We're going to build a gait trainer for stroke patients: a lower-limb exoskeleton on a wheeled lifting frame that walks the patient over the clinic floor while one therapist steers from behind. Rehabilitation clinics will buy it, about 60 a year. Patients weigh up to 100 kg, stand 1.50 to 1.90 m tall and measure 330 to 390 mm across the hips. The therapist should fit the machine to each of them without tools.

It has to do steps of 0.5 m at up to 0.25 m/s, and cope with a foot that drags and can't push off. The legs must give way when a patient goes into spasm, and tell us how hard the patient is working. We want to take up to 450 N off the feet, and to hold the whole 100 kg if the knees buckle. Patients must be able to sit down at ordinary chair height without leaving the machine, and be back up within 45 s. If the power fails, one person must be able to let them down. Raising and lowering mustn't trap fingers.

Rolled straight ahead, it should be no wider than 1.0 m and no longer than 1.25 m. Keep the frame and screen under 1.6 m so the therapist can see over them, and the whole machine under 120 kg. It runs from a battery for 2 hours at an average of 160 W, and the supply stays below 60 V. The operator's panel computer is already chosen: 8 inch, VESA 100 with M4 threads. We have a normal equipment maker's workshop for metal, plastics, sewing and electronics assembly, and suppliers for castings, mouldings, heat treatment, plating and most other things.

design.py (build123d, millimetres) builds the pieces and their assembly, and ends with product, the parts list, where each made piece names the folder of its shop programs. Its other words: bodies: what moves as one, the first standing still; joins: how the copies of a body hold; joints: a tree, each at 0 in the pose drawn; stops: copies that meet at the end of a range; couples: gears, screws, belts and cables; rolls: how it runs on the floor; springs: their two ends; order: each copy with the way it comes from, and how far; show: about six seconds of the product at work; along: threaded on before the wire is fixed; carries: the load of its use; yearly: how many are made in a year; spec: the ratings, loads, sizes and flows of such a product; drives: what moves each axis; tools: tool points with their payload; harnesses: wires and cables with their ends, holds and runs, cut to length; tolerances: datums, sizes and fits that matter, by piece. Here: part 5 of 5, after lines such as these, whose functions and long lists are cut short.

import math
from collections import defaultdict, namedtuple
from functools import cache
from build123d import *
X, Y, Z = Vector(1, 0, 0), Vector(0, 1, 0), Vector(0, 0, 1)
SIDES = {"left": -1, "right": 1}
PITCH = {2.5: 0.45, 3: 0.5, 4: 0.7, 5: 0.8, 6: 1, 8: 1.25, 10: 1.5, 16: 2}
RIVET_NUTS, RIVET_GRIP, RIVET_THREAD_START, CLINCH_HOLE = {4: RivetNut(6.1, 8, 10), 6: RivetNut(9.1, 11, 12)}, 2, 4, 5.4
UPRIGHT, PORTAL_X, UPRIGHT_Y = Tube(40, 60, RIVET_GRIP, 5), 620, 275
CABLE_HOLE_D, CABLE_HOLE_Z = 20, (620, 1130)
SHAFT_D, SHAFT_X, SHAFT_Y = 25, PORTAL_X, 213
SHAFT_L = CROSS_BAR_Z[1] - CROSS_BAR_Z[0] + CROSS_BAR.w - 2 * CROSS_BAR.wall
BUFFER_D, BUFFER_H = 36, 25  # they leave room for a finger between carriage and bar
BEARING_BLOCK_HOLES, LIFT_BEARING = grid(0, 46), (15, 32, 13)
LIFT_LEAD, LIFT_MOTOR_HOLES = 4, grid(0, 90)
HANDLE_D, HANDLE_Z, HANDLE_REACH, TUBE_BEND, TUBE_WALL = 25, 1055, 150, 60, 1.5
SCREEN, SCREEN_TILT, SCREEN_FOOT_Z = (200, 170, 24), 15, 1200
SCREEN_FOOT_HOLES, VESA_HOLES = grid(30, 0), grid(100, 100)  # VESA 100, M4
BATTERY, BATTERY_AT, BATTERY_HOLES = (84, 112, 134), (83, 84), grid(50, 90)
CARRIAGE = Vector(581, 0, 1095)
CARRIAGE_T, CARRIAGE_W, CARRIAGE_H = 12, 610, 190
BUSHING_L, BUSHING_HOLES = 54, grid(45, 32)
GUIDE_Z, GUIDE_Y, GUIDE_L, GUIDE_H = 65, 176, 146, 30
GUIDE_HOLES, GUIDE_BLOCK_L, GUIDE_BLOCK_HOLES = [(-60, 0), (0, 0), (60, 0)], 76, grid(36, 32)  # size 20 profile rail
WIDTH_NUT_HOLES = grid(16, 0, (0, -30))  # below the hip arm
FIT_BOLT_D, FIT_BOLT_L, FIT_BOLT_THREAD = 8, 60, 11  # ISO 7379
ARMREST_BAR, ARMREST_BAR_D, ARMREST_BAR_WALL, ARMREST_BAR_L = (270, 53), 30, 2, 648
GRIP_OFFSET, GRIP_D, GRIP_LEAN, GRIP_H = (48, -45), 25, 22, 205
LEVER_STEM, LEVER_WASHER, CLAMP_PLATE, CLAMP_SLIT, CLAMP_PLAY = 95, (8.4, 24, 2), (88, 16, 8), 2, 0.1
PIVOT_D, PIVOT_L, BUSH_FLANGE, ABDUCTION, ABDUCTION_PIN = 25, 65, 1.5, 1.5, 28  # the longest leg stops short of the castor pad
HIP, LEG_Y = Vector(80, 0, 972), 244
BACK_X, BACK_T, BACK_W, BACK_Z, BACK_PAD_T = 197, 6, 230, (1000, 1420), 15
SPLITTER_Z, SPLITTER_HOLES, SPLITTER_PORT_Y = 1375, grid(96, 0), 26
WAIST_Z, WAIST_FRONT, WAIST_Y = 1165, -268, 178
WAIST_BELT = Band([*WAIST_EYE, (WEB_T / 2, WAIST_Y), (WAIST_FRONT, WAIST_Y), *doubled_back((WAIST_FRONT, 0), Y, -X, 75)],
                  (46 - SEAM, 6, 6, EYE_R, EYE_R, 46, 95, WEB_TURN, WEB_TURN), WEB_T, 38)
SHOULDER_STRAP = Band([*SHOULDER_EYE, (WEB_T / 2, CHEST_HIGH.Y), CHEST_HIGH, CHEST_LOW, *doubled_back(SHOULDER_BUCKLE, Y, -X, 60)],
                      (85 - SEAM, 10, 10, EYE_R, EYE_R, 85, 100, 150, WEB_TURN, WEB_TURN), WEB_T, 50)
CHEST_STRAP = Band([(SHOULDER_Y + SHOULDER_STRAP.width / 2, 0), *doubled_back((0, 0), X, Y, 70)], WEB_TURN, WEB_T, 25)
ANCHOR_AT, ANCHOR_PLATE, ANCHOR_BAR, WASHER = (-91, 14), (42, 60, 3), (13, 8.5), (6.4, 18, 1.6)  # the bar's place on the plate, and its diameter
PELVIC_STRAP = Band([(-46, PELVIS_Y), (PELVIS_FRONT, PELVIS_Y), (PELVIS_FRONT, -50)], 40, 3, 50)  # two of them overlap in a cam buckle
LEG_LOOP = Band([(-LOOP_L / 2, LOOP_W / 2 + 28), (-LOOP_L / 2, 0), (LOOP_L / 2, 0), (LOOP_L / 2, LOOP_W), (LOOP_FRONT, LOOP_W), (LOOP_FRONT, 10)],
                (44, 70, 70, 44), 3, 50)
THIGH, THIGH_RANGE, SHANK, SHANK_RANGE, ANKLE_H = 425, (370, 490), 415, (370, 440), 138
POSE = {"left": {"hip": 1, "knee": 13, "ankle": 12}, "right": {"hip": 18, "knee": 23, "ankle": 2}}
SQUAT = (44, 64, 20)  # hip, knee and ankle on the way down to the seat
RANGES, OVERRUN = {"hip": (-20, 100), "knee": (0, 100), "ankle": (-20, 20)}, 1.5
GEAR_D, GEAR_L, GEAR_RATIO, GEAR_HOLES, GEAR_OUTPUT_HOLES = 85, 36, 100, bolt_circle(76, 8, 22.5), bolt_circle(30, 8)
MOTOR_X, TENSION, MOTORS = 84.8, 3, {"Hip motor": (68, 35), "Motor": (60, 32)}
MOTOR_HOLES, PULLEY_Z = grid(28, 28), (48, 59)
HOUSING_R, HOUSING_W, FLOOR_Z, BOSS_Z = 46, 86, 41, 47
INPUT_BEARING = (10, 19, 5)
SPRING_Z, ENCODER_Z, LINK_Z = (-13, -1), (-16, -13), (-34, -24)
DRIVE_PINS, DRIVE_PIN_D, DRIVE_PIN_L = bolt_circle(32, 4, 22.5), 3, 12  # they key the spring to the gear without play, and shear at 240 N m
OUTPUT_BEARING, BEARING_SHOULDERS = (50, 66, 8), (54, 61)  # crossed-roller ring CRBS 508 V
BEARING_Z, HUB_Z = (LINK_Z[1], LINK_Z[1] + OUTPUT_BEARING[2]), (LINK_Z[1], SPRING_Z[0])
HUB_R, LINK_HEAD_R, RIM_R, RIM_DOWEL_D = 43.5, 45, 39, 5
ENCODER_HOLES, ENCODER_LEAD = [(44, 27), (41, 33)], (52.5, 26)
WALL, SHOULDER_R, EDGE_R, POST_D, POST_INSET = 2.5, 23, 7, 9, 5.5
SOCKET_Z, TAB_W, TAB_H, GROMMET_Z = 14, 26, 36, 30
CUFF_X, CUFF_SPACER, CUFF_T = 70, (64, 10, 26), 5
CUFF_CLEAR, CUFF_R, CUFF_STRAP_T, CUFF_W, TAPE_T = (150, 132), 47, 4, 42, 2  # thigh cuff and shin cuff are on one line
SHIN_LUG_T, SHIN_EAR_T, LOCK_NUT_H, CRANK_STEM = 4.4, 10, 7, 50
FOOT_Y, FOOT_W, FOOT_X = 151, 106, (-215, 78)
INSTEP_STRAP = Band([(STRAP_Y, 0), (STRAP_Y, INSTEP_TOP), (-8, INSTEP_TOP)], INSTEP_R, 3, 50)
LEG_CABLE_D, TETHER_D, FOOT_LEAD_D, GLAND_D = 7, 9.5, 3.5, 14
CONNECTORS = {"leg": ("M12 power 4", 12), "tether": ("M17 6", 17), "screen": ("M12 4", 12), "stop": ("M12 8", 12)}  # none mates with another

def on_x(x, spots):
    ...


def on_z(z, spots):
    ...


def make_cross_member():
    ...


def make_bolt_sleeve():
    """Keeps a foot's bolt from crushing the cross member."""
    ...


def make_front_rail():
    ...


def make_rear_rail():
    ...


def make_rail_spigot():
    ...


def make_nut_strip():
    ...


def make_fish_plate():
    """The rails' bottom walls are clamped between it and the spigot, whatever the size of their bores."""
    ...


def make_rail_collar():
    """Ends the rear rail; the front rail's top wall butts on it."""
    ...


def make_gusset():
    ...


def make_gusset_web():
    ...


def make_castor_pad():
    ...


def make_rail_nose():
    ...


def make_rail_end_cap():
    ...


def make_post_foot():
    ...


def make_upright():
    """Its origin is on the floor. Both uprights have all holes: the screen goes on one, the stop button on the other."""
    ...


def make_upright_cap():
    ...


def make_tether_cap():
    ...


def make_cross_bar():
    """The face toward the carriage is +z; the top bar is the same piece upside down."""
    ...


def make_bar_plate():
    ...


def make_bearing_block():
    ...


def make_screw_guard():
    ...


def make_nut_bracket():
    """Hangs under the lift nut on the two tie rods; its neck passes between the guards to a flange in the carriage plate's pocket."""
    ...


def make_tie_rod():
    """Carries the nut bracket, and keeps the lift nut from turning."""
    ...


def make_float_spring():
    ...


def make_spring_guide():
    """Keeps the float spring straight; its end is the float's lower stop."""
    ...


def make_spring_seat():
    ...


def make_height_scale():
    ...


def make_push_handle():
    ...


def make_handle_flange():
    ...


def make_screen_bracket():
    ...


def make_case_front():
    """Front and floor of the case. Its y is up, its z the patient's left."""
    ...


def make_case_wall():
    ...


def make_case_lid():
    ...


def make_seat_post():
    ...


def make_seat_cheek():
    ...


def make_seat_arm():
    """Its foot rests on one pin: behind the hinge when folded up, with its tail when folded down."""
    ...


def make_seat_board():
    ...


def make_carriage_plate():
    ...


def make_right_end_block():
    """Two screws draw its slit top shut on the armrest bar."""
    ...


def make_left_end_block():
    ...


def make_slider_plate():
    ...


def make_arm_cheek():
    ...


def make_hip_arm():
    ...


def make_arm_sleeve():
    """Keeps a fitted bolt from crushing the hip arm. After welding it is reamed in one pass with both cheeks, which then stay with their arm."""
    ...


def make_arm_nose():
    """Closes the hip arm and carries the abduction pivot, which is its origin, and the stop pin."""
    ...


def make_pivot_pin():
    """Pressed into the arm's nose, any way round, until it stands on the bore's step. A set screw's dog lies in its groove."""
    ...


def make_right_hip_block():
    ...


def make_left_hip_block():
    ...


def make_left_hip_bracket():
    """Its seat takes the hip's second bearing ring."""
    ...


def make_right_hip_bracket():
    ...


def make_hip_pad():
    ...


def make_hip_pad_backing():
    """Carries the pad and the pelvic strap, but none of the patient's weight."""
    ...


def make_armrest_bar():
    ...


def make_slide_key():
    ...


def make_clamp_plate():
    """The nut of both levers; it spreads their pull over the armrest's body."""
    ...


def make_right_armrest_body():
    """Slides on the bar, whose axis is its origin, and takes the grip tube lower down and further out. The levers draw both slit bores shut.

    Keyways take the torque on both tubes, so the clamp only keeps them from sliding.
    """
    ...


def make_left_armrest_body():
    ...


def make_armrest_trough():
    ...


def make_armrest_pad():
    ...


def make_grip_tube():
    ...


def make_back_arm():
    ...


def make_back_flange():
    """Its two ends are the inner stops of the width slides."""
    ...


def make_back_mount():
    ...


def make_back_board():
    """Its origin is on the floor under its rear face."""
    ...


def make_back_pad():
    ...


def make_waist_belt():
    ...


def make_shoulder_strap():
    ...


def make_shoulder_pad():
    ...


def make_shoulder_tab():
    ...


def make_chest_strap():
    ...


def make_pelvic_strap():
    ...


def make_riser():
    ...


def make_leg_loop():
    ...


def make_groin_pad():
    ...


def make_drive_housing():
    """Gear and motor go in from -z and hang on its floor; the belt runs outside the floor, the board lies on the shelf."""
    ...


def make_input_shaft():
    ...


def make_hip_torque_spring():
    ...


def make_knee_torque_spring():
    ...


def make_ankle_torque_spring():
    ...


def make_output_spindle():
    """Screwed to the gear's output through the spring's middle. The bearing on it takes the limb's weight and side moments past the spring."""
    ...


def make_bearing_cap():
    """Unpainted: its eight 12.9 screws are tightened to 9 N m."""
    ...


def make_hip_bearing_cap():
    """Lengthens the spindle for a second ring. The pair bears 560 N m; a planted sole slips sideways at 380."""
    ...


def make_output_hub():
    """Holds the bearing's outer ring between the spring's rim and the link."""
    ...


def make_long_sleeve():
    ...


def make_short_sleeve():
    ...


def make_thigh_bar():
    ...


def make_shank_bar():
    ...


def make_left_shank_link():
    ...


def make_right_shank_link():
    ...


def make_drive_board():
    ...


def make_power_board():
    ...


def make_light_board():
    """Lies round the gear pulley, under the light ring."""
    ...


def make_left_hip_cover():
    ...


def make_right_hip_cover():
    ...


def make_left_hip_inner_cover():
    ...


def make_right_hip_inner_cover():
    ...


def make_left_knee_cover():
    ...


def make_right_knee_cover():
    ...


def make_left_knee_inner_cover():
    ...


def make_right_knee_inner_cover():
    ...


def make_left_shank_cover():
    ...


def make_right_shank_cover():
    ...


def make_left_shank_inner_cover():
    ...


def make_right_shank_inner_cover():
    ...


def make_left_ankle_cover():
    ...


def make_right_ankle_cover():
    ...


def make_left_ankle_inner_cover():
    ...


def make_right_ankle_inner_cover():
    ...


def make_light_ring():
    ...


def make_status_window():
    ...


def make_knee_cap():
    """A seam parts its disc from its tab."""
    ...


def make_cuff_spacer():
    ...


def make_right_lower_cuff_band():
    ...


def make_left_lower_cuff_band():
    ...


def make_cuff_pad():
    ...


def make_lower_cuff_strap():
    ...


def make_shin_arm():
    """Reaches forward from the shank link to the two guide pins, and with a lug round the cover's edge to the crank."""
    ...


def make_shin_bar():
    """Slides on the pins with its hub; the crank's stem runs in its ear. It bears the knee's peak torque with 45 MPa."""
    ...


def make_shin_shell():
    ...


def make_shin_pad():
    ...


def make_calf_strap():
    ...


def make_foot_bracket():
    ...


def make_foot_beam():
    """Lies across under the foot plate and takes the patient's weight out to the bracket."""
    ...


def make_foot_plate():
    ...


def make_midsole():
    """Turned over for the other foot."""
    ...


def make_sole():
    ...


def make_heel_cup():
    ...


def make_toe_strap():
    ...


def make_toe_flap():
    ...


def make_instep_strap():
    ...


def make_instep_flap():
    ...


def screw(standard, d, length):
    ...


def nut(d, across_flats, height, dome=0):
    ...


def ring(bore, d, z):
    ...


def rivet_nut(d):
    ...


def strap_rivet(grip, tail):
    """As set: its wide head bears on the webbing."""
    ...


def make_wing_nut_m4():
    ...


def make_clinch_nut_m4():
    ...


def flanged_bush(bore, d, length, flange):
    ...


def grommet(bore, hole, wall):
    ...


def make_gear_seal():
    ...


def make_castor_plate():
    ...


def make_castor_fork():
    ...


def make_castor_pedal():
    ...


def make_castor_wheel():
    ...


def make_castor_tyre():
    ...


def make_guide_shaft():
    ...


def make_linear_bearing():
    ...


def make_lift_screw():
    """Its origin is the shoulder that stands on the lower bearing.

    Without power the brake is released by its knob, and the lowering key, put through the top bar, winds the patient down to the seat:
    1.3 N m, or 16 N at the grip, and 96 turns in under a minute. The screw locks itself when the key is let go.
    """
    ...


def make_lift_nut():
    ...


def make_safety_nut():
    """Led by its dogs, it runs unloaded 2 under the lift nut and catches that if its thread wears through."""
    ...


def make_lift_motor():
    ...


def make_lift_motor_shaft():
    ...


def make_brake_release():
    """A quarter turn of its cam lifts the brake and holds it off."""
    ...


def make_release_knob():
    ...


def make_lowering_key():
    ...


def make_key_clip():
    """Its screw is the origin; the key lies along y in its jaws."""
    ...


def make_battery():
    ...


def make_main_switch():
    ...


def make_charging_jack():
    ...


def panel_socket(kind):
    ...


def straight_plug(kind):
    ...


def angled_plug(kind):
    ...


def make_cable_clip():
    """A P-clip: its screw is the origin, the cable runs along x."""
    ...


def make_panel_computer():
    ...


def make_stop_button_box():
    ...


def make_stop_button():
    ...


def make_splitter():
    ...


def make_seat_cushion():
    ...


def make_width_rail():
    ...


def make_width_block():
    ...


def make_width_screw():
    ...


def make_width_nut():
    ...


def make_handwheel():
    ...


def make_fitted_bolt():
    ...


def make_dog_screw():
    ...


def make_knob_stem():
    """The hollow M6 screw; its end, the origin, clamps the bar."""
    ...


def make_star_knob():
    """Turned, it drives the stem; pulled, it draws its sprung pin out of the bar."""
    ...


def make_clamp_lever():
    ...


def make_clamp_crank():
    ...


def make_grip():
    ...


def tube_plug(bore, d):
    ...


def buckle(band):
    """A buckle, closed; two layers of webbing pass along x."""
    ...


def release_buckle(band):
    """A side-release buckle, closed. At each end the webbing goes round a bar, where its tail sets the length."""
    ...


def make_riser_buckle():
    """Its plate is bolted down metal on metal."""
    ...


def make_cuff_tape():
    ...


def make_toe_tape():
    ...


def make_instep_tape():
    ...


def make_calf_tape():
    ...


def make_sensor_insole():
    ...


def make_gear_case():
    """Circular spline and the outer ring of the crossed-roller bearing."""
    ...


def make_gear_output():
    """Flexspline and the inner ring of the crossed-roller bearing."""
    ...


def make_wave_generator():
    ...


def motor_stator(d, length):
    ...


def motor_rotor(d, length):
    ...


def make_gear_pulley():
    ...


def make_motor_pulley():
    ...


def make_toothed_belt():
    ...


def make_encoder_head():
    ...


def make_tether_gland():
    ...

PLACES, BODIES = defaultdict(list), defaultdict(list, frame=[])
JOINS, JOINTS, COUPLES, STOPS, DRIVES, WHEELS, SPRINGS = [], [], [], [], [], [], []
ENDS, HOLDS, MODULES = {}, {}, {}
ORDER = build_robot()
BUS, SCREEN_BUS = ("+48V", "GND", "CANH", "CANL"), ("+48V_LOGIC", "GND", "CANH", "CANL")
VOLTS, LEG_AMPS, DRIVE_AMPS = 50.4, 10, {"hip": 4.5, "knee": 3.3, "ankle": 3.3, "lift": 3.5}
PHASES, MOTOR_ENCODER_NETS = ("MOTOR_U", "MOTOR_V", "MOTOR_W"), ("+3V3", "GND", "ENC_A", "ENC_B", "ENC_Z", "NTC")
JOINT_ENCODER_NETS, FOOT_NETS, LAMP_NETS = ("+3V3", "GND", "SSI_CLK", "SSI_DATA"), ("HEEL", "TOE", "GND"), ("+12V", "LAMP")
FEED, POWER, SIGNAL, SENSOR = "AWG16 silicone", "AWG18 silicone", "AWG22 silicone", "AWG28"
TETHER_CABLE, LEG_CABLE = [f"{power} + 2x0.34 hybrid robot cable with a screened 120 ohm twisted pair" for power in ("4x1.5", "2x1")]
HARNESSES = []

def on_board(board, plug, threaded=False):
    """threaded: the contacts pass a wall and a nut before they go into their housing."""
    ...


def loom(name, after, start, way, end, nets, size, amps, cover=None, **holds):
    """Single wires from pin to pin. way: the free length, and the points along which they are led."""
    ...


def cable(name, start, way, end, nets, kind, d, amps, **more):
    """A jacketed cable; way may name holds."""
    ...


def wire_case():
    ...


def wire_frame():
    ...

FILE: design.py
def wire_drive(hand, joint):
    name = f"{hand} {joint}"
    module, title, after = MODULES[name], name.capitalize(), f"@{name} inner cover"
    link, board, rear = module["link"], module["board"], module["rear"]
    led = lambda length, *points: [length, *map(link.point, points)]
    behind = lambda length, *points: led(length, *[(x, rear * y, z) for x, y, z in points])
    tape = lambda *spot: {"by": "tape", "on": module["housing"], "at": link.point(spot), "along": link.way(X)}
    r = module["motor d"] / 2
    motor_lead = lambda y, pitch: link.end(module["motor"], "lead", (MOTOR_X + math.sqrt(r ** 2 - y ** 2), y, GEAR_L - 4), X, row=link.way(Y), pitch=pitch)
    loom(f"{title} motor lead", after, motor_lead(9, 2.4), led(115 - r, (146, 7, 40), (168, 2, 44)), on_board(board, 4), PHASES, POWER, 5.5 if joint == "hip" else 4)
    loom(f"{title} motor encoder lead", after, motor_lead(-9, 0.9), led(75 - r, (135, -11, 32)), on_board(board, 5), MOTOR_ENCODER_NETS, SENSOR, 0.05)
    loom(f"{title} joint encoder lead", after, link.end(module["encoder"], "lead", (*ENCODER_LEAD, 0), Z, row=link.way(Y), pitch=0.9),
         led(120, (64, 30, 24), (85, 32.5, 28), (114, 31, 28), (134, 30, 29)), on_board(board, 6), JOINT_ENCODER_NETS, SENSOR, 0.05, "twisted")
    if "light" in module:
        loom(f"{title} lamp lead", after, on_board(module["light"], 1), [66, "tape", *led(120, (148, 20, 52), (166, -24, 36))], on_board(board, 8), LAMP_NETS, SENSOR, 0.04,
             tape=tape(104, 28, FLOOR_Z + 1))
    if joint == "hip":
        ways = [(2 + rear, [*behind(100, (30, 52, 32), (80, 48, 37)), "tape", *behind(94, (123, 34, 50), (122, 8, 56), (128, -14, 48))]),
                (2, behind(154, (62, 48, 20), (104, 48, 28), (122, 41, 46), (129, 12, 50))),
                (2 - rear, behind(60, (132, 40, 22), (131, 30, 40)))]
    else:
        ways = [(2 - rear, behind(90, (92, 36, 14), (108, 30, 13), (121, 32, 20), (128, 30, 40)))]
    for k, (plug, way) in enumerate(ways, 1):
        amps = LEG_AMPS if (joint, k) == ("hip", 1) else DRIVE_AMPS["knee"]
        loom(f"{title} bus loom {k}", after, ENDS[f"{name} {k} socket"], way, on_board(board, plug, threaded=True), BUS, FEED, amps, "twisted",
             tape=tape(104, rear * (HOUSING_W / 2 + 2.3), 37))


def wire_leg(hand, side):
    thigh, ankle = MODULES[f"{hand} hip"], MODULES[f"{hand} ankle"]
    behind = lambda module, x, y, z=SOCKET_Z: module["link"].point((x, module["rear"] * y, z))
    leg_cable = lambda name, start, way, end, amps: cable(f"{hand.capitalize()} {name} cable", ENDS[f"{hand} {start}"], way, ENDS[f"{hand} {end}"],
                                                          BUS, LEG_CABLE, LEG_CABLE_D, amps)
    leg_cable("hip", "splitter", [290, [225, side * 100, 1215], f"{hand} arm",
                                  650, [315, side * 110, 1030], [400, side * 85, 1020], [450, side * 170, 1025], [375, side * 240, 1010], behind(thigh, 5, 180)], "hip 1", LEG_AMPS)
    leg_cable("knee", "hip 3", [290, behind(thigh, 236, 80, 135)], "knee 1", DRIVE_AMPS["knee"])
    leg_cable("ankle", "hip 2", [645, behind(thigh, 100, 170, 25), behind(thigh, 300, 180, 25), behind(thigh, 470, 115, 25),
                                 f"{hand} shank", 305, behind(ankle, 210, 115, 24), behind(ankle, 130, 175, 18)], "ankle 1", DRIVE_AMPS["ankle"])
    cable(f"{hand.capitalize()} insole lead", ENDS[f"{hand} insole"],
          [335, behind(ankle, -90, 125, -70), behind(ankle, 50, 105, 15), f"{hand} foot",
           125 if side > 0 else 105, behind(ankle, 94, 34, 30), behind(ankle, 114, 28, 31), ankle["link"].point((132, -25 if side < 0 else -2, 46))],
          on_board(ankle["board"], 7, threaded=True), FOOT_NETS, "3x0.14 robot cable", FOOT_LEAD_D, 0.01, after=f"@{hand} foot")
    for joint in RANGES:
        wire_drive(hand, joint)


wire_case()
wire_frame()
for leg in SIDES.items():
    wire_leg(*leg)

# ======== Pieces ========

STEEL, S355, ALLOY = "mild steel S235", "structural steel S355", "alloy steel 42CrMo4"
AL5052, AL6061, AL6063, AL7075 = "aluminium 5052-H32", "aluminium 6061-T6", "aluminium 6063-T6", "aluminium 7075-T6"
WHITE, GREY, BLACK, WEBBING = "#efede8 paint", "#8f9190 paint", "#1c1c1e paint", "#1a1a1c fabric"
SILVER = "anodised aluminium"
HANDED = lambda *names: [f"{hand} {name}" for name in names for hand in ("Left", "Right")]

MADE = [
    (STEEL, GREY, ["Cross member", "Rear rail", "Front rail", "Gusset", "Gusset web", "Castor pad", "Bolt sleeve", "Rail collar", "Fish plate"]),
    (STEEL, "zinc steel", ["Rail spigot", "Nut strip", "Grip tube", "Slide key", "Clamp plate"]),
    (STEEL, WHITE, ["Bar plate", "Push handle", "Handle flange", "Arm nose", "Arm sleeve", "Back arm", "Back flange", "Back mount"]),
    (S355, WHITE, ["Post foot", "Upright", "Cross bar", "Seat post", "Seat cheek", "Hip arm"]),
    ("spring steel", "steel", ["Float spring"]),
    (AL5052, WHITE, ["Case front", "Case wall", "Case lid"]),
    (AL5052, SILVER, ["Height scale"]),
    ("stainless steel 303", "stainless steel", ["Input shaft", "Tie rod"]),
    (ALLOY, "chrome", ["Armrest bar"]),
    (ALLOY, "blackened steel", ["Hip torque spring", "Knee torque spring", "Ankle torque spring", "Pivot pin", "Thigh bar"]),
    (AL6061, SILVER, ["Carriage plate", *HANDED("end block"), "Slider plate", "Arm cheek", "Drive housing"]),
    (AL6061, BLACK, ["Bearing block", "Seat arm", "Back board", "Cuff spacer"]),
    (AL6061, "#2e2a28 paint", ["Seat board"]),
    (AL6063, WHITE, ["Screw guard"]),
    (AL6063, SILVER, ["Long sleeve", "Short sleeve"]),
    (AL7075, SILVER, [*HANDED("hip block", "hip bracket"), "Shank bar", "Output hub", "Output spindle", "Nut bracket", "Spring seat"]),
    (AL7075, "#1c1c1e anodised aluminium", ["Bearing cap", "Hip bearing cap", "Shin arm", "Shin bar"]),
    (AL7075, BLACK, [*HANDED("shank link"), "Foot bracket", "Foot beam", "Foot plate"]),
    (AL5052, BLACK, ["Screen bracket", "Armrest trough", *HANDED("lower cuff band")]),
    ("PA12", GREY, ["Rail nose", "Rail end cap"]),
    ("PA12", WHITE, ["Upright cap", "Tether cap", "Knee cap", *HANDED("hip cover", "knee cover", "shank cover", "ankle cover")]),
    ("PA12", BLACK, ["Heel cup", *HANDED("armrest body", "hip inner cover", "knee inner cover", "shank inner cover", "ankle inner cover")]),
    ("PA12", "white plastic", ["Spring guide"]),
    ("resin", "#7468f0 plastic", ["Status window"]),
    ("acrylic", "#8fb4ff plastic", ["Light ring"]),
    ("ABS", "black plastic", ["Shin shell"]),
    ("rubber", "black rubber", ["Sole"]),
    ("foam", "black foam", ["Back pad", "Shoulder pad", "Armrest pad", "Shin pad", "Cuff pad", "Hip pad", "Groin pad", "Midsole"]),
    ("leather", "#1a1a20 leather", ["Hip pad backing"]),
    ("fabric", WEBBING, ["Waist belt", "Shoulder strap", "Shoulder tab", "Chest strap", "Pelvic strap", "Riser", "Leg loop", "Lower cuff strap",
                         "Calf strap", "Toe strap", "Toe flap", "Instep strap", "Instep flap"]),
    ("FR4", "green", ["Drive board", "Light board", "Power board"]),
]


def tapped(points, way, d, depth):
    return [{"male": False, "d": d, "pitch": PITCH[d], "from": list(Vector(p)), "to": list(Vector(p) + way * depth)} for p in points]


def stud(start, way, d, length, pitch=1):
    return {"male": True, "d": d, "pitch": pitch, "from": list(Vector(start)), "to": list(Vector(start) + way * length)}


def unit(name, material, finish, grams, threads=None):
    return {"bought": name, "material": material, "finish": finish, "grams": grams} | ({"threads": threads} if threads else {})


CASTOR = "twin-wheel medical swivel castor 100 mm with plate and total brake, 110 kg"
LIFT_SCREW = "lead screw Tr20x4, self-locking, with machined ends, key socket, bronze flange nut and safety nut"
LIFT_MOTOR = "brushless worm gear motor 48 V 150 W, 15:1, 5 N m at 200 rpm, hollow shaft, incremental and multiturn encoders, spring brake 0.5 N m (coil 12 V 4 W) with hand release"
LIFT_BEARING_NAME = "double-row angular contact ball bearing 3002-2RS, 15x32x13"
WIDTH_SCREW_NAME = "lead screw Tr14x3, left and right hand, with machined ends and two bronze block nuts"
GEAR = "strain wave reducer size 25, 100:1, flat unit with crossed-roller bearing, 75 N m mean, 110 N m peak"
MOTOR = "flat brushless motor 60 mm, 48 V 150 W, 0.42 N m at 3400 rpm, with incremental encoder and thermistor"
HIP_MOTOR = "flat brushless motor 68 mm, 48 V 200 W, 0.63 N m at 3000 rpm, with incremental encoder and thermistor"
KNOB = "clamping star knob 36 mm with M6 stem and sprung 3 mm steel indexing plunger"
OUTPUT_BEARING_NAME = "sealed full-complement crossed-roller bearing CRBS 508 V, 50x66x8, 9.8 kN and 280 N m static"
STOP_BUTTON = "emergency stop button, two NC contacts, in its box with 8-pin M12 socket"

BOUGHT = {
    "Castor plate": unit(CASTOR, "steel", "zinc steel", 230),
    "Castor fork": unit(CASTOR, "PA6", "#d9d6cf plastic", 200),
    "Castor pedal": unit(CASTOR, "PA6", "#5fbf9a plastic", 15),
    "Castor wheel": unit(CASTOR, "PA6", "#d9d6cf plastic", 190),
    "Castor tyre": unit(CASTOR, "TPU", "#55575a rubber", 40),
    "Guide shaft": unit("hardened, chromed hollow linear shaft 25 h6 x 15.6, its end plugs tapped M8", "hardened shaft steel", "chrome", 2110,
                        [*tapped([Z * SHAFT_L / 2], -Z, 8, 20), *tapped([Z * -SHAFT_L / 2], Z, 8, 20)]),
    "Linear bearing": unit("self-aligning high-load linear ball bearing unit for a 25 mm shaft, narrow, 4 kN", "aluminium", "aluminium", 380,
                           tapped(on_x(CARRIAGE.X + CARRIAGE_T - SHAFT_X, BUSHING_HOLES), X, 8, 18)),
    "Lift buffer": unit("polyurethane buffer ring 25x36x25", "TPU", "#b9a84a plastic", 18),
    "Lift screw": unit(LIFT_SCREW, "steel C45", "steel", 1600),
    "Lift nut": unit(LIFT_SCREW, "bronze", "bronze", 160),
    "Safety nut": unit(LIFT_SCREW, "bronze", "bronze", 46),
    "Lift motor": unit(LIFT_MOTOR, "aluminium", "dark grey paint", 1570, tapped(on_z(0, LIFT_MOTOR_HOLES), -Z, 6, 13)),
    "Lift motor shaft": unit(LIFT_MOTOR, "steel", "steel", 170),
    "Brake release": unit(LIFT_MOTOR, "steel", "zinc steel", 46),
    "Release knob": unit("push-on wing knob for an 8 mm shaft with flat", "PA6", "red plastic", 5),
    "Lowering key": unit("cranked hexagon key 8 mm, 80 mm throw, with revolving grip", "steel", "zinc steel", 135),
    "Key clip": unit("screw-on tool clip for a 9 mm shank", "PA6", "black plastic", 3),
    "Lift bearing outer ring": unit(LIFT_BEARING_NAME, "bearing steel 100Cr6", "steel", 30),
    "Lift bearing inner ring": unit(LIFT_BEARING_NAME, "bearing steel 100Cr6", "steel", 14),
    "Width rail": unit("profile rail size 20 (HGR20), 146 long", "bearing steel 100Cr6", "steel", 320),
    "Width block": unit("profile rail block size 20 (HGH20CA)", "bearing steel 100Cr6", "#5d7468 paint", 300, tapped(on_x(-GUIDE_H, GUIDE_BLOCK_HOLES), X, 5, 8)),
    "Width screw": unit(WIDTH_SCREW_NAME, "steel C45", "steel", 540),
    "Width nut": unit(WIDTH_SCREW_NAME, "bronze", "bronze", 200, tapped(on_x(-GUIDE_H, WIDTH_NUT_HOLES), X, 5, 9)),
    "Width screw bush": unit("flanged bronze bush 10x12x15", "sintered bronze", "bronze", 6),
    "Handwheel": unit("spoked handwheel 100 mm with handle, bore 10 with flat", "PA6-GF30", "black plastic", 130, tapped([(14, 0, 8)], -X, 6, 10)),
    "Fitted bolt": unit("shoulder screw ISO 7379 8x60 M6", ALLOY, "blackened steel", 31, [stud((0, 0, -FIT_BOLT_L), -Z, 6, FIT_BOLT_THREAD)]),
    "Dog screw": unit("set screw with dog point ISO 4028 M8x12", ALLOY, "blackened steel", 3, [stud((0, 0, 4), Z, 8, 8, PITCH[8])]),
    "Drive pin": unit("heavy-duty coiled spring pin ISO 8748 3x12", "spring steel", "steel", 0.5),
    "Pivot bush": unit("flanged bronze bush 25x28x20", "sintered bronze", "bronze", 24),
    "Star knob": unit(KNOB, "PA6", "#f2f0ec plastic", 19),
    "Knob stem": unit(KNOB, "steel", "zinc steel", 8, [stud((0, 0, 0), Z, 6, 43)]),
    "Clamp lever": unit("adjustable clamp lever with M8x95 stem", "steel", "chrome", 70, [stud((0, 0, 0), -Z, 8, LEVER_STEM, PITCH[8])]),
    "Clamp crank": unit("clamp crank with M6x50 stem", "stainless steel 304", "stainless steel", 60, [stud((0, 0, 0), -Z, 6, CRANK_STEM)]),
    "Grip": unit("rubber grip sleeve 25x33", "rubber", "#8a8884 rubber", 110),
    "Grip plug": unit("tube plug for 25x1.5 tube", "TPE", "#8a8884 plastic", 6),
    "Tail plug": unit("flush tube plug for 25x1.5 tube", "TPE", "black plastic", 5),
    "Bar plug": unit("tube plug for 30x2 tube", "TPE", "black plastic", 7),
    "Chest buckle": unit("side-release buckle clip for 25 mm webbing", "acetal (POM)", "black plastic", 15),
    "Waist buckle": unit("side-release buckle clip for 38 mm webbing", "acetal (POM)", "black plastic", 24),
    "Pelvic buckle": unit("cam buckle clip for 50 mm webbing, 5 kN", "aluminium", "black paint", 70),
    "Shoulder buckle": unit("side-release buckle clip for 50 mm webbing", "acetal (POM)", "black plastic", 34),
    "Loop buckle": unit("self-locking steel harness buckle clip for 50 mm webbing, 15 kN", "steel", "black paint", 90),
    "Riser buckle": unit("self-locking steel adjuster buckle clip with bolt plate, for 50 mm webbing, 15 kN", "steel", "blackened steel", 88),
    "Cuff rivet": unit("large-flange blind rivet 4x14", "aluminium", "black paint", 1) | {"set": True},
    "Instep rivet": unit("double-cap tubular rivet 4x8", "brass", "black paint", 1) | {"set": True},
    "Calf tape": unit("sew-on hook-and-loop tape 38 mm, both halves, 80 long", "fabric", WEBBING, 2),
    "Instep tape": unit("sew-on hook-and-loop tape 50 mm, both halves, 105 long", "fabric", WEBBING, 3),
    "Cuff tape": unit("sew-on hook-and-loop tape 38 mm, both halves", "fabric", WEBBING, 4),
    "Toe tape": unit("sew-on hook-and-loop tape 50 mm, both halves", "fabric", WEBBING, 3),
    "Seat cushion": unit("upholstered round stool cushion 260 mm", "foam", "#2e2a28 leather", 220),
    "Gear case": unit(GEAR, "steel", "steel", 680, tapped(on_z(GEAR_L, GEAR_HOLES), -Z, 4, 9)),
    "Gear output": unit(GEAR, "steel", "steel", 380, tapped(on_z(SPRING_Z[1], GEAR_OUTPUT_HOLES), Z, 5, 12)),
    "Wave generator": unit(GEAR, "steel", "steel", 140),
    "Output bearing outer ring": unit(OUTPUT_BEARING_NAME, "bearing steel 100Cr6", "steel", 50),
    "Output bearing inner ring": unit(OUTPUT_BEARING_NAME, "bearing steel 100Cr6", "steel", 40),
    "Motor stator": unit(MOTOR, "aluminium", "black paint", 240, tapped(on_z(GEAR_L, MOTOR_HOLES), -Z, 4, 8)),
    "Motor rotor": unit(MOTOR, "steel", "steel", 130),
    "Hip motor stator": unit(HIP_MOTOR, "aluminium", "black paint", 340, tapped(on_z(GEAR_L, MOTOR_HOLES), -Z, 4, 8)),
    "Hip motor rotor": unit(HIP_MOTOR, "steel", "steel", 180),
    "Gear pulley": unit("toothed pulley HTD 5M, 24 teeth, bore 8 with flat", "aluminium", "aluminium", 27),
    "Motor pulley": unit("toothed pulley HTD 5M, 16 teeth, bore 8 with flat", "aluminium", "aluminium", 11),
    "Toothed belt": unit("toothed belt HTD 270-5M-9", "rubber CR", "black rubber", 9),
    "Encoder ring": unit("magnetic scale ring 87x90 for an absolute encoder", "stainless steel 430", "dark grey paint", 12),
    "Encoder head": unit("absolute magnetic encoder read head 3.3 V, SSI, with leads", "PA6-GF30", "black plastic", 6),
    "Sensor insole": unit("insole with heel and toe force sensors and lead, 3.3 V", "foam", "#2a2a2c foam", 45),
    "Battery": unit("lithium-ion battery 50.4 V 10 Ah, 30 A, with protection board and thermistor", "ABS", "#2f5fa8 plastic", 2300, tapped(on_z(0, BATTERY_HOLES), Z, 4, 8)),
    "Panel computer": unit("touch panel computer 8 inch, 48 V 15 W, CAN, VESA 100", "ABS", "#efede8 plastic", 900,
                           [*tapped(on_z(0, VESA_HOLES), Z, 4, 8), stud((-SCREEN[0] / 2, 0, 14), -X, 12, 8)]),
    "Stop button box": unit(STOP_BUTTON, "PC", "yellow plastic", 140, [stud((0, 16, 36), -Y, 12, 8)]),
    "Stop button": unit(STOP_BUTTON, "PC", "red plastic", 40),
    "Splitter": unit("splitter box, one M17 in, two M12 power outs on separate supply pins", "PA6-GF30", "black plastic", 120,
                     [stud((26, 0, 8), X, 17, 8), *(stud((15, side * SPLITTER_PORT_Y, -25), -Z, 12, 8) for side in (-1, 1))]),
    "Tether gland": unit("push-in cable gland for a 14 mm hole and 9.5 mm cable", "PA6", "black plastic", 5),
    "Cable clip": unit("P-clip for 7 mm cable", "PA6", "#b5b5b5 plastic", 1),
    "Upright grommet": unit("rubber grommet for a 20 mm hole", "rubber", "black rubber", 2),
    "Lead grommet": unit("rubber grommet for a 6 mm hole", "rubber", "black rubber", 0.3),
    "Large washer M6": unit("large washer ISO 7093 M6", "steel", "zinc steel", 2.8),
    "Clinch nut M4": {"bought": "CLINCH M4"},
    "Main switch": {"bought": "SWITCH rocker"},
    "Charging jack": {"bought": "JACK 5.5x2.1"},
    "Jack nut": {"bought": "ISO4035 M8x1"},
    "Socket nut M12": {"bought": "ISO4035 M12x1"},
    "Socket nut M17": unit("panel nut M17x1", "brass", "nickel", 6, [stud((0, 0, 0), Z, 17, 4) | {"male": False}]),
    "Large washer M10": unit("large washer ISO 7093 M10", "steel", "zinc steel", 12),
    "Washer M6": {"bought": "ISO7089 M6"},
    "Washer M8": {"bought": "ISO7089 M8"},
    "Large washer M8": unit("large washer ISO 7093 M8", "steel", "blackened steel", 6),
    "Dome nut M10": {"bought": "DIN1587 M10"},
    "Lock nut M10": {"bought": "ISO7040 M10"},
    "Lock nut M6": {"bought": "ISO7040 M6"},
    "Wing nut M4": unit("wing nut DIN 315 M4", "steel", "zinc steel", 2.2, tapped([(0, 0, 0)], Z, 4, 4.6)),
    "Friction washer": unit("large nylon washer ISO 7093 M10", "PA6", "white plastic", 1.8),
    "Nylon washer M6": unit("nylon washer ISO 7089 M6", "PA6", "black plastic", 0.15),
    "Gear seal": {"bought": "ORING 64x1.5"},
    "Input bearing outer ring": {"bought": "BEARING 6800"},
    "Input bearing inner ring": {"bought": "BEARING 6800"},
}
STANDARDS = {"Cap screw": "ISO4762", "Button screw": "ISO7380", "Countersunk screw": "ISO10642", "Hexagon bolt": "ISO4017", "Set screw": "ISO4026",
             "Dowel": "ISO2338", "Insert": "INSERT", "Standoff": "STANDOFF"}
for piece in PLACES:
    kind, _, size = piece.rpartition(" ")
    if kind in STANDARDS:
        BOUGHT[piece] = {"bought": f"{STANDARDS[kind]} {size}"}
for kind, name, grams in (("leg", "M12 power {}, T-coded, 4 pins, 63 V 12 A", 14), ("tether", "M17 power {}, 6 pins, 14 A", 34),
                          ("screen", "M12 {}, A-coded, 4 pins", 14), ("stop", "M12 {}, 8 pins", 14)):
    thread = CONNECTORS[kind][1]
    BOUGHT[f"{kind.capitalize()} socket"] = unit(name.format("panel socket with flying leads"), "brass", "nickel", grams,
                                                 [stud((0, 0, 3), Z, thread, 8), stud((0, 0, 0), -Z, thread, 10)])
    for form, more in (("Straight", 4), ("Angled", 6)):
        BOUGHT[f"{form} {kind} plug"] = unit(name.format(f"{form.lower()} plug"), "PA6", "black plastic", grams + more,
                                             [stud((0, 0, 0), Z, thread, 8) | {"male": False}])
for size, grams in (("5x24", 3.7), ("6x20", 4.4), ("8x26", 10), ("8x60", 24), ("10x28", 17)):
    BOUGHT[f"Hardened dowel {size}"] = unit(f"hardened and ground dowel pin ISO 8734 {size} m6", "bearing steel 100Cr6", "steel", grams)
for size, grams in ((4, 1.4), (6, 4)):
    thread = tapped([Z * -RIVET_THREAD_START], -Z, size, RIVET_NUTS[size].length - RIVET_THREAD_START)
    BOUGHT[f"Rivet nut M{size}"] = unit(f"countersunk, knurled blind rivet nut M{size}", "steel", "zinc steel", grams, thread) | {"set": True}


# One stride of a leg in hip, knee and ankle angles, as a therapist reads them; the other leg is half a stride behind. A step is 600 long.
# At push-off the heel passes 40 ahead of the cross member.
GAIT = [(19, 5, 0), (17, 10, 0), (13, 13, 0), (9, 12, 3), (4, 10, 6), (0, 9, 9), (-4, 10, 14), (-7, 16, 17),
        (-8, 25, 17), (-3, 39, 12), (6, 53, -6), (14, 60, 0), (21, 62, 8), (26, 52, 10), (27, 35, 8), (24, 18, 4)]
STANDING, FIRST_STEP, RELIEF = (8, 16, 8), 6, 20  # with the float sunk by 20, the spring bears 260 N of the patient

def sole_ends(hip, knee, ankle):
    """Toe and heel of a sole, from the hip axis."""
    ankle_at = (Z * -THIGH).rotate(Axis.Y, hip) + (Z * -SHANK).rotate(Axis.Y, hip - knee)
    return [ankle_at + Vector(x, 0, -ANKLE_H).rotate(Axis.Y, hip - knee + ankle) for x in FOOT_X]


def training():
    """A stride, in which the lift stands still and the float rises and falls by 14, then a squat. The frame rolls so that the planted sole stays where it is."""
    stride = [([GAIT[(FIRST_STEP + k + lead) % len(GAIT)] for lead in (0, len(GAIT) // 2)], 2, 0.22 if k else 1.3) for k in range(len(GAIT) + 1)]
    squat = [([pose] * 2, moments, seconds) for pose, moments, seconds in ((STANDING, 4, 0.5), (SQUAT, 8, 1.2), (STANDING, 8, 1.2))]
    roll, start = 0, [POSE[hand].values() for hand in SIDES]
    before = [end for leg in start for end in sole_ends(*leg)]
    for k, (goal, moments, seconds) in enumerate(stride + squat):
        for moment in range(1, moments + 1):
            legs = [[a + (b - a) * moment / moments for a, b in zip(*pair)] for pair in zip(start, goal)]
            ends = [end for leg in legs for end in sole_ends(*leg)]
            planted, was = min(zip(ends, before), key=lambda pair: round(pair[0].Z, 1))
            roll, before, rise = roll + planted.X - was.X, ends, -planted.Z - HIP.Z
            lift = RELIEF - 4 if k < len(stride) else round(RELIEF + rise)
            angles = {f"{hand} {joint}": angle - POSE[hand][joint] for hand, leg in zip(SIDES, legs) for joint, angle in zip(RANGES, leg)}
            yield {"move": angles | {"lift": lift, "float": round(rise - lift, 1), "roll": round(roll)}, "seconds": seconds / moments, "steady": True}
        start = goal


product = {
    "name": "Lower-limb rehabilitation exoskeleton on a wheeled lifting frame",
    "yearly": 60,
    "pieces": {name: {"folder": name.lower().replace(" ", "_"), "material": material, "finish": finish}
               for material, finish, names in MADE for name in names} | BOUGHT,
    "bodies": dict(BODIES),
    "joins": JOINS,
    "joints": JOINTS,
    "stops": STOPS,
    "couples": COUPLES,
    "springs": SPRINGS,
    "drives": DRIVES,
    "rolls": {"along": [-1, 0, 0], "wheels": WHEELS},
    "tools": [{"on": "Back board-1", "at": [BACK_X - BACK_T, 0, WAIST_Z], "payload_kg": 100}],
    "carries": [{"on": ["Riser buckle-1", "Riser buckle-2"], "newtons": 1000}],
    "harnesses": HARNESSES,
    "order": ORDER,
    "show": list(training()),
    "tolerances": {"together": [["Arm cheek", "Arm sleeve"]]},
    "spec": {"size": [1110, 890, 1545], "grams": 95000, "volts": VOLTS, "watts": 160, "run_hours": 2, "mates": [["Screen bracket-1", "VESA 100"]]},
}


def copies(name, piece):
    return [place * piece for place in PLACES[name]]


if __name__ == "__main__":
    assembly = Compound(children=[
        *copies("Cross member", make_cross_member()),  # Cross member
        *copies("Rear rail", make_rear_rail()),  # Rear rail
        *copies("Gusset web", make_gusset_web()),  # Gusset web
        *copies("Gusset", make_gusset()),  # Gusset
        *copies("Rail collar", make_rail_collar()),  # Rail collar
        *copies("Castor pad", make_castor_pad()),  # Castor pad
        *copies("Bolt sleeve", make_bolt_sleeve()),  # Bolt sleeve
        *copies("Rail spigot", make_rail_spigot()),  # Rail spigot
        *copies("Nut strip", make_nut_strip()),  # Nut strip
        *copies("Front rail", make_front_rail()),  # Front rail
        *copies("Fish plate", make_fish_plate()),  # Fish plate
        *copies("Button screw M8x16", screw("ISO7380", 8, 16)),  # Button screw M8x16
        *copies("Rail nose", make_rail_nose()),  # Rail nose
        *copies("Rail end cap", make_rail_end_cap()),  # Rail end cap
        *copies("Castor tyre", make_castor_tyre()),  # Castor tyre
        *copies("Castor plate", make_castor_plate()),  # Castor plate
        *copies("Castor fork", make_castor_fork()),  # Castor fork
        *copies("Castor pedal", make_castor_pedal()),  # Castor pedal
        *copies("Castor wheel", make_castor_wheel()),  # Castor wheel
        *copies("Button screw M8x12", screw("ISO7380", 8, 12)),  # Button screw M8x12
        *copies("Post foot", make_post_foot()),  # Post foot
        *copies("Upright", make_upright()),  # Upright
        *copies("Rivet nut M6", rivet_nut(6)),  # Rivet nut M6
        *copies("Height scale", make_height_scale()),  # Height scale
        *copies("Upright grommet", grommet(CABLE_HOLE_D - 3, CABLE_HOLE_D, UPRIGHT.wall)),  # Upright grommet
        *copies("Hexagon bolt M10x90", screw("ISO4017", 10, 90)),  # Hexagon bolt M10x90
        *copies("Dome nut M10", nut(10, 16, 8, dome=20)),  # Dome nut M10
        *copies("Cross bar", make_cross_bar()),  # Cross bar
        *copies("Bar plate", make_bar_plate()),  # Bar plate
        *copies("Rivet nut M4", rivet_nut(4)),  # Rivet nut M4
        *copies("Bearing block", make_bearing_block()),  # Bearing block
        *copies("Cap screw M6x30", screw("ISO4762", 6, 30)),  # Cap screw M6x30
        *copies("Lift bearing outer ring", ring(21.1, LIFT_BEARING[1], (0, LIFT_BEARING[2]))),  # Lift bearing outer ring
        *copies("Lift bearing inner ring", ring(LIFT_BEARING[0], 21, (0, LIFT_BEARING[2]))),  # Lift bearing inner ring
        *copies("Lift motor", make_lift_motor()),  # Lift motor
        *copies("Lift motor shaft", make_lift_motor_shaft()),  # Lift motor shaft
        *copies("Brake release", make_brake_release()),  # Brake release
        *copies("Release knob", make_release_knob()),  # Release knob
        *copies("Key clip", make_key_clip()),  # Key clip
        *copies("Lowering key", make_lowering_key()),  # Lowering key
        *copies("Cap screw M6x12", screw("ISO4762", 6, 12)),  # Cap screw M6x12
        *copies("Button screw M6x20", screw("ISO7380", 6, 20)),  # Button screw M6x20
        *copies("Lift screw", make_lift_screw()),  # Lift screw
        *copies("Lift nut", make_lift_nut()),  # Lift nut
        *copies("Safety nut", make_safety_nut()),  # Safety nut
        *copies("Nut bracket", make_nut_bracket()),  # Nut bracket
        *copies("Tie rod", make_tie_rod()),  # Tie rod
        *copies("Cap screw M5x30", screw("ISO4762", 5, 30)),  # Cap screw M5x30
        *copies("Float spring", make_float_spring()),  # Float spring
        *copies("Spring guide", make_spring_guide()),  # Spring guide
        *copies("Spring seat", make_spring_seat()),  # Spring seat
        *copies("Cap screw M5x16", screw("ISO4762", 5, 16)),  # Cap screw M5x16
        *copies("Guide shaft", make_guide_shaft()),  # Guide shaft
        *copies("Lift buffer", ring(SHAFT_D - 0.5, BUFFER_D, (0, BUFFER_H))),  # Lift buffer
        *copies("Linear bearing", make_linear_bearing()),  # Linear bearing
        *copies("Upright cap", make_upright_cap()),  # Upright cap
        *copies("Tether cap", make_tether_cap()),  # Tether cap
        *copies("Tether gland", make_tether_gland()),  # Tether gland
        *copies("Button screw M8x20", screw("ISO7380", 8, 20)),  # Button screw M8x20
        *copies("Set screw M6x12", screw("ISO4026", 6, 12)),  # Set screw M6x12
        *copies("Screw guard", make_screw_guard()),  # Screw guard
        *copies("Button screw M4x8", screw("ISO7380", 4, 8)),  # Button screw M4x8
        *copies("Case front", make_case_front()),  # Case front
        *copies("Standoff M3x8", ring(3, 4.2, (0, 8))),  # Standoff M3x8
        *copies("Clinch nut M4", make_clinch_nut_m4()),  # Clinch nut M4
        *copies("Power board", make_power_board()),  # Power board
        *copies("Drive board", make_drive_board()),  # Drive board
        *copies("Button screw M3x8", screw("ISO7380", 3, 8)),  # Button screw M3x8
        *copies("Button screw M4x12", screw("ISO7380", 4, 12)),  # Button screw M4x12
        *copies("Battery", make_battery()),  # Battery
        *copies("Case wall", make_case_wall()),  # Case wall
        *copies("Tether socket", panel_socket("tether")),  # Tether socket
        *copies("Socket nut M17", nut(17, 22, 4)),  # Socket nut M17
        *copies("Screen socket", panel_socket("screen")),  # Screen socket
        *copies("Socket nut M12", nut(12, 18, 6)),  # Socket nut M12
        *copies("Stop socket", panel_socket("stop")),  # Stop socket
        *copies("Main switch", make_main_switch()),  # Main switch
        *copies("Charging jack", make_charging_jack()),  # Charging jack
        *copies("Jack nut", nut(8, 13, 4)),  # Jack nut
        *copies("Case lid", make_case_lid()),  # Case lid
        *copies("Angled tether plug", angled_plug("tether")),  # Angled tether plug
        *copies("Angled screen plug", angled_plug("screen")),  # Angled screen plug
        *copies("Angled stop plug", angled_plug("stop")),  # Angled stop plug
        *copies("Seat post", make_seat_post()),  # Seat post
        *copies("Seat cheek", make_seat_cheek()),  # Seat cheek
        *copies("Dowel 10x35", ring(0, 10, (0, 35))),  # Dowel 10x35
        *copies("Seat arm", make_seat_arm()),  # Seat arm
        *copies("Friction washer", ring(10.5, 30, (0, 2.5))),  # Friction washer
        *copies("Hexagon bolt M10x50", screw("ISO4017", 10, 50)),  # Hexagon bolt M10x50
        *copies("Lock nut M10", nut(10, 16, 11.4)),  # Lock nut M10
        *copies("Seat board", make_seat_board()),  # Seat board
        *copies("Countersunk screw M6x16", screw("ISO10642", 6, 16)),  # Countersunk screw M6x16
        *copies("Seat cushion", make_seat_cushion()),  # Seat cushion
        *copies("Push handle", make_push_handle()),  # Push handle
        *copies("Handle flange", make_handle_flange()),  # Handle flange
        *copies("Screen bracket", make_screen_bracket()),  # Screen bracket
        *copies("Panel computer", make_panel_computer()),  # Panel computer
        *copies("Button screw M6x16", screw("ISO7380", 6, 16)),  # Button screw M6x16
        *copies("Straight screen plug", straight_plug("screen")),  # Straight screen plug
        *copies("Stop button box", make_stop_button_box()),  # Stop button box
        *copies("Stop button", make_stop_button()),  # Stop button
        *copies("Straight stop plug", straight_plug("stop")),  # Straight stop plug
        *copies("Carriage plate", make_carriage_plate()),  # Carriage plate
        *copies("Cap screw M8x16", screw("ISO4762", 8, 16)),  # Cap screw M8x16
        *copies("Button screw M6x14", screw("ISO7380", 6, 14)),  # Button screw M6x14
        *copies("Width rail", make_width_rail()),  # Width rail
        *copies("Cap screw M5x20", screw("ISO4762", 5, 20)),  # Cap screw M5x20
        *copies("Width block", make_width_block()),  # Width block
        *copies("Width screw", make_width_screw()),  # Width screw
        *copies("Width nut", make_width_nut()),  # Width nut
        *copies("Left end block", make_left_end_block()),  # Left end block
        *copies("Width screw bush", flanged_bush(10, 12, 15, 18)),  # Width screw bush
        *copies("Cap screw M6x45", screw("ISO4762", 6, 45)),  # Cap screw M6x45
        *copies("Hip arm", make_hip_arm()),  # Hip arm
        *copies("Arm nose", make_arm_nose()),  # Arm nose
        *copies("Arm sleeve", make_arm_sleeve()),  # Arm sleeve
        *copies("Arm cheek", make_arm_cheek()),  # Arm cheek
        *copies("Washer M8", ring(8.4, 16, (0, WASHER[2]))),  # Washer M8
        *copies("Fitted bolt", make_fitted_bolt()),  # Fitted bolt
        *copies("Washer M6", ring(6.4, 12, (0, WASHER[2]))),  # Washer M6
        *copies("Lock nut M6", nut(6, 10, LOCK_NUT_H)),  # Lock nut M6
        *copies("Slider plate", make_slider_plate()),  # Slider plate
        *copies("Cap screw M5x25", screw("ISO4762", 5, 25)),  # Cap screw M5x25
        *copies("Cap screw M5x12", screw("ISO4762", 5, 12)),  # Cap screw M5x12
        *copies("Cable clip", make_cable_clip()),  # Cable clip
        *copies("Right end block", make_right_end_block()),  # Right end block
        *copies("Back flange", make_back_flange()),  # Back flange
        *copies("Back arm", make_back_arm()),  # Back arm
        *copies("Back mount", make_back_mount()),  # Back mount
        *copies("Back board", make_back_board()),  # Back board
        *copies("Countersunk screw M5x12", screw("ISO10642", 5, 12)),  # Countersunk screw M5x12
        *copies("Splitter", make_splitter()),  # Splitter
        *copies("Straight tether plug", straight_plug("tether")),  # Straight tether plug
        *copies("Waist buckle", release_buckle(WAIST_BELT)),  # Waist buckle
        *copies("Waist belt", make_waist_belt()),  # Waist belt
        *copies("Straight leg plug", straight_plug("leg")),  # Straight leg plug
        *copies("Shoulder buckle", release_buckle(SHOULDER_STRAP)),  # Shoulder buckle
        *copies("Shoulder strap", make_shoulder_strap()),  # Shoulder strap
        *copies("Shoulder pad", make_shoulder_pad()),  # Shoulder pad
        *copies("Shoulder tab", make_shoulder_tab()),  # Shoulder tab
        *copies("Large washer M6", ring(*WASHER[:2], (0, WASHER[2]))),  # Large washer M6
        *copies("Back pad", make_back_pad()),  # Back pad
        *copies("Chest buckle", release_buckle(CHEST_STRAP)),  # Chest buckle
        *copies("Chest strap", make_chest_strap()),  # Chest strap
        *copies("Hardened dowel 10x28", ring(0, 10, (0, 28))),  # Hardened dowel 10x28
        *copies("Pivot pin", make_pivot_pin()),  # Pivot pin
        *copies("Dog screw", make_dog_screw()),  # Dog screw
        *copies("Left hip block", make_left_hip_block()),  # Left hip block
        *copies("Pivot bush", flanged_bush(PIVOT_D, PIVOT_D + 3, 20, 35)),  # Pivot bush
        *copies("Hardened dowel 6x20", ring(0, 6, (0, 20))),  # Hardened dowel 6x20
        *copies("Large washer M10", ring(10.5, 30, (0, 2.5))),  # Large washer M10
        *copies("Hexagon bolt M10x20", screw("ISO4017", 10, 20)),  # Hexagon bolt M10x20
        *copies("Drive housing", make_drive_housing()),  # Drive housing
        *copies("Input bearing outer ring", ring(13, INPUT_BEARING[1], (0, INPUT_BEARING[2]))),  # Input bearing outer ring
        *copies("Input bearing inner ring", ring(INPUT_BEARING[0], 12.9, (0, INPUT_BEARING[2]))),  # Input bearing inner ring
        *copies("Gear seal", make_gear_seal()),  # Gear seal
        *copies("Gear case", make_gear_case()),  # Gear case
        *copies("Gear output", make_gear_output()),  # Gear output
        *copies("Wave generator", make_wave_generator()),  # Wave generator
        *copies("Cap screw M4x12", screw("ISO4762", 4, 12)),  # Cap screw M4x12
        *copies("Input shaft", make_input_shaft()),  # Input shaft
        *copies("Gear pulley", make_gear_pulley()),  # Gear pulley
        *copies("Hip motor stator", motor_stator(*MOTORS["Hip motor"])),  # Hip motor stator
        *copies("Hip motor rotor", motor_rotor(*MOTORS["Hip motor"])),  # Hip motor rotor
        *copies("Toothed belt", make_toothed_belt()),  # Toothed belt
        *copies("Motor pulley", make_motor_pulley()),  # Motor pulley
        *copies("Hardened dowel 8x26", ring(0, 8, (0, 26))),  # Hardened dowel 8x26
        *copies("Hip torque spring", make_hip_torque_spring()),  # Hip torque spring
        *copies("Output hub", make_output_hub()),  # Output hub
        *copies("Hardened dowel 5x24", ring(0, 5, (0, 24))),  # Hardened dowel 5x24
        *copies("Output bearing outer ring", ring(57.1, OUTPUT_BEARING[1] - 0.02, BEARING_Z)),  # Output bearing outer ring
        *copies("Output bearing inner ring", ring(OUTPUT_BEARING[0], 57, BEARING_Z)),  # Output bearing inner ring
        *copies("Output spindle", make_output_spindle()),  # Output spindle
        *copies("Bearing cap", make_bearing_cap()),  # Bearing cap
        *copies("Hip bearing cap", make_hip_bearing_cap()),  # Hip bearing cap
        *copies("Drive pin", ring(1.4, DRIVE_PIN_D + 0.04, (0, DRIVE_PIN_L))),  # Drive pin
        *copies("Cap screw M5x35", screw("ISO4762", 5, 35)),  # Cap screw M5x35
        *copies("Encoder ring", ring(2 * HUB_R + 0.05, 2 * HUB_R + 3, ENCODER_Z)),  # Encoder ring
        *copies("Encoder head", make_encoder_head()),  # Encoder head
        *copies("Cap screw M2.5x16", screw("ISO4762", 2.5, 16)),  # Cap screw M2.5x16
        *copies("Long sleeve", make_long_sleeve()),  # Long sleeve
        *copies("Light board", make_light_board()),  # Light board
        *copies("Button screw M3x6", screw("ISO7380", 3, 6)),  # Button screw M3x6
        *copies("Motor stator", motor_stator(*MOTORS["Motor"])),  # Motor stator
        *copies("Motor rotor", motor_rotor(*MOTORS["Motor"])),  # Motor rotor
        *copies("Knee torque spring", make_knee_torque_spring()),  # Knee torque spring
        *copies("Short sleeve", make_short_sleeve()),  # Short sleeve
        *copies("Thigh bar", make_thigh_bar()),  # Thigh bar
        *copies("Dowel 6x16", ring(0, 6, (0, 16))),  # Dowel 6x16
        *copies("Set screw M6x8", screw("ISO4026", 6, 8)),  # Set screw M6x8
        *copies("Left knee inner cover", make_left_knee_inner_cover()),  # Left knee inner cover
        *copies("Leg socket", panel_socket("leg")),  # Leg socket
        *copies("Countersunk screw M4x16", screw("ISO10642", 4, 16)),  # Countersunk screw M4x16
        *copies("Left hip inner cover", make_left_hip_inner_cover()),  # Left hip inner cover
        *copies("Left shank link", make_left_shank_link()),  # Left shank link
        *copies("Left shank inner cover", make_left_shank_inner_cover()),  # Left shank inner cover
        *copies("Shank bar", make_shank_bar()),  # Shank bar
        *copies("Cap screw M6x20", screw("ISO4762", 6, 20)),  # Cap screw M6x20
        *copies("Button screw M5x30", screw("ISO7380", 5, 30)),  # Button screw M5x30
        *copies("Ankle torque spring", make_ankle_torque_spring()),  # Ankle torque spring
        *copies("Left ankle inner cover", make_left_ankle_inner_cover()),  # Left ankle inner cover
        *copies("Lead grommet", grommet(FOOT_LEAD_D, 6, WALL + 0.5)),  # Lead grommet
        *copies("Foot bracket", make_foot_bracket()),  # Foot bracket
        *copies("Foot plate", make_foot_plate()),  # Foot plate
        *copies("Foot beam", make_foot_beam()),  # Foot beam
        *copies("Countersunk screw M5x16", screw("ISO10642", 5, 16)),  # Countersunk screw M5x16
        *copies("Toe flap", make_toe_flap()),  # Toe flap
        *copies("Toe tape", make_toe_tape()),  # Toe tape
        *copies("Toe strap", make_toe_strap()),  # Toe strap
        *copies("Midsole", make_midsole()),  # Midsole
        *copies("Sole", make_sole()),  # Sole
        *copies("Heel cup", make_heel_cup()),  # Heel cup
        *copies("Countersunk screw M4x8", screw("ISO10642", 4, 8)),  # Countersunk screw M4x8
        *copies("Sensor insole", make_sensor_insole()),  # Sensor insole
        *copies("Instep strap", make_instep_strap()),  # Instep strap
        *copies("Instep tape", make_instep_tape()),  # Instep tape
        *copies("Instep flap", make_instep_flap()),  # Instep flap
        *copies("Instep rivet", strap_rivet(3 + INSTEP_STRAP.t, (10, 0.8))),  # Instep rivet
        *copies("Button screw M8x25", screw("ISO7380", 8, 25)),  # Button screw M8x25
        *copies("Left knee cover", make_left_knee_cover()),  # Left knee cover
        *copies("Insert M3x5", ring(3, 4, (-5, 0))),  # Insert M3x5
        *copies("Knee cap", make_knee_cap()),  # Knee cap
        *copies("Cap screw M3x10", screw("ISO4762", 3, 10)),  # Cap screw M3x10
        *copies("Left hip cover", make_left_hip_cover()),  # Left hip cover
        *copies("Light ring", make_light_ring()),  # Light ring
        *copies("Status window", make_status_window()),  # Status window
        *copies("Left shank cover", make_left_shank_cover()),  # Left shank cover
        *copies("Insert M4x8", ring(4, 5, (-8, 0))),  # Insert M4x8
        *copies("Left ankle cover", make_left_ankle_cover()),  # Left ankle cover
        *copies("Knob stem", make_knob_stem()),  # Knob stem
        *copies("Star knob", make_star_knob()),  # Star knob
        *copies("Cuff spacer", make_cuff_spacer()),  # Cuff spacer
        *copies("Left lower cuff band", make_left_lower_cuff_band()),  # Left lower cuff band
        *copies("Right lower cuff band", make_right_lower_cuff_band()),  # Right lower cuff band
        *copies("Cuff pad", make_cuff_pad()),  # Cuff pad
        *copies("Cuff rivet", strap_rivet(CUFF_T + CUFF_STRAP_T, (6, 3))),  # Cuff rivet
        *copies("Countersunk screw M4x30", screw("ISO10642", 4, 30)),  # Countersunk screw M4x30
        *copies("Lower cuff strap", make_lower_cuff_strap()),  # Lower cuff strap
        *copies("Cuff tape", make_cuff_tape()),  # Cuff tape
        *copies("Shin arm", make_shin_arm()),  # Shin arm
        *copies("Hardened dowel 8x60", ring(0, 8, (0, 60))),  # Hardened dowel 8x60
        *copies("Shin bar", make_shin_bar()),  # Shin bar
        *copies("Nylon washer M6", ring(6.4, 12, (0, WASHER[2]))),  # Nylon washer M6
        *copies("Shin shell", make_shin_shell()),  # Shin shell
        *copies("Countersunk screw M4x20", screw("ISO10642", 4, 20)),  # Countersunk screw M4x20
        *copies("Wing nut M4", make_wing_nut_m4()),  # Wing nut M4
        *copies("Shin pad", make_shin_pad()),  # Shin pad
        *copies("Calf strap", make_calf_strap()),  # Calf strap
        *copies("Calf tape", make_calf_tape()),  # Calf tape
        *copies("Clamp crank", make_clamp_crank()),  # Clamp crank
        *copies("Left hip bracket", make_left_hip_bracket()),  # Left hip bracket
        *copies("Right hip bracket", make_right_hip_bracket()),  # Right hip bracket
        *copies("Hip pad backing", make_hip_pad_backing()),  # Hip pad backing
        *copies("Riser", make_riser()),  # Riser
        *copies("Riser buckle", make_riser_buckle()),  # Riser buckle
        *copies("Angled leg plug", angled_plug("leg")),  # Angled leg plug
        *copies("Right hip block", make_right_hip_block()),  # Right hip block
        *copies("Right knee inner cover", make_right_knee_inner_cover()),  # Right knee inner cover
        *copies("Right hip inner cover", make_right_hip_inner_cover()),  # Right hip inner cover
        *copies("Right shank link", make_right_shank_link()),  # Right shank link
        *copies("Right shank inner cover", make_right_shank_inner_cover()),  # Right shank inner cover
        *copies("Right ankle inner cover", make_right_ankle_inner_cover()),  # Right ankle inner cover
        *copies("Right knee cover", make_right_knee_cover()),  # Right knee cover
        *copies("Right hip cover", make_right_hip_cover()),  # Right hip cover
        *copies("Right shank cover", make_right_shank_cover()),  # Right shank cover
        *copies("Right ankle cover", make_right_ankle_cover()),  # Right ankle cover
        *copies("Pelvic strap", make_pelvic_strap()),  # Pelvic strap
        *copies("Pelvic buckle", buckle(PELVIC_STRAP)),  # Pelvic buckle
        *copies("Hip pad", make_hip_pad()),  # Hip pad
        *copies("Loop buckle", buckle(LEG_LOOP)),  # Loop buckle
        *copies("Leg loop", make_leg_loop()),  # Leg loop
        *copies("Groin pad", make_groin_pad()),  # Groin pad
        *copies("Armrest bar", make_armrest_bar()),  # Armrest bar
        *copies("Left armrest body", make_left_armrest_body()),  # Left armrest body
        *copies("Slide key", make_slide_key()),  # Slide key
        *copies("Clamp plate", make_clamp_plate()),  # Clamp plate
        *copies("Large washer M8", ring(*LEVER_WASHER[:2], (0, LEVER_WASHER[2]))),  # Large washer M8
        *copies("Armrest trough", make_armrest_trough()),  # Armrest trough
        *copies("Armrest pad", make_armrest_pad()),  # Armrest pad
        *copies("Bar plug", tube_plug(ARMREST_BAR_D - 2 * ARMREST_BAR_WALL, ARMREST_BAR_D + 3)),  # Bar plug
        *copies("Grip tube", make_grip_tube()),  # Grip tube
        *copies("Grip", make_grip()),  # Grip
        *copies("Grip plug", tube_plug(GRIP_D - 2 * TUBE_WALL, GRIP_D + 8)),  # Grip plug
        *copies("Tail plug", tube_plug(GRIP_D - 2 * TUBE_WALL, GRIP_D)),  # Tail plug
        *copies("Clamp lever", make_clamp_lever()),  # Clamp lever
        *copies("Right armrest body", make_right_armrest_body()),  # Right armrest body
        *copies("Handwheel", make_handwheel()),  # Handwheel
    ])
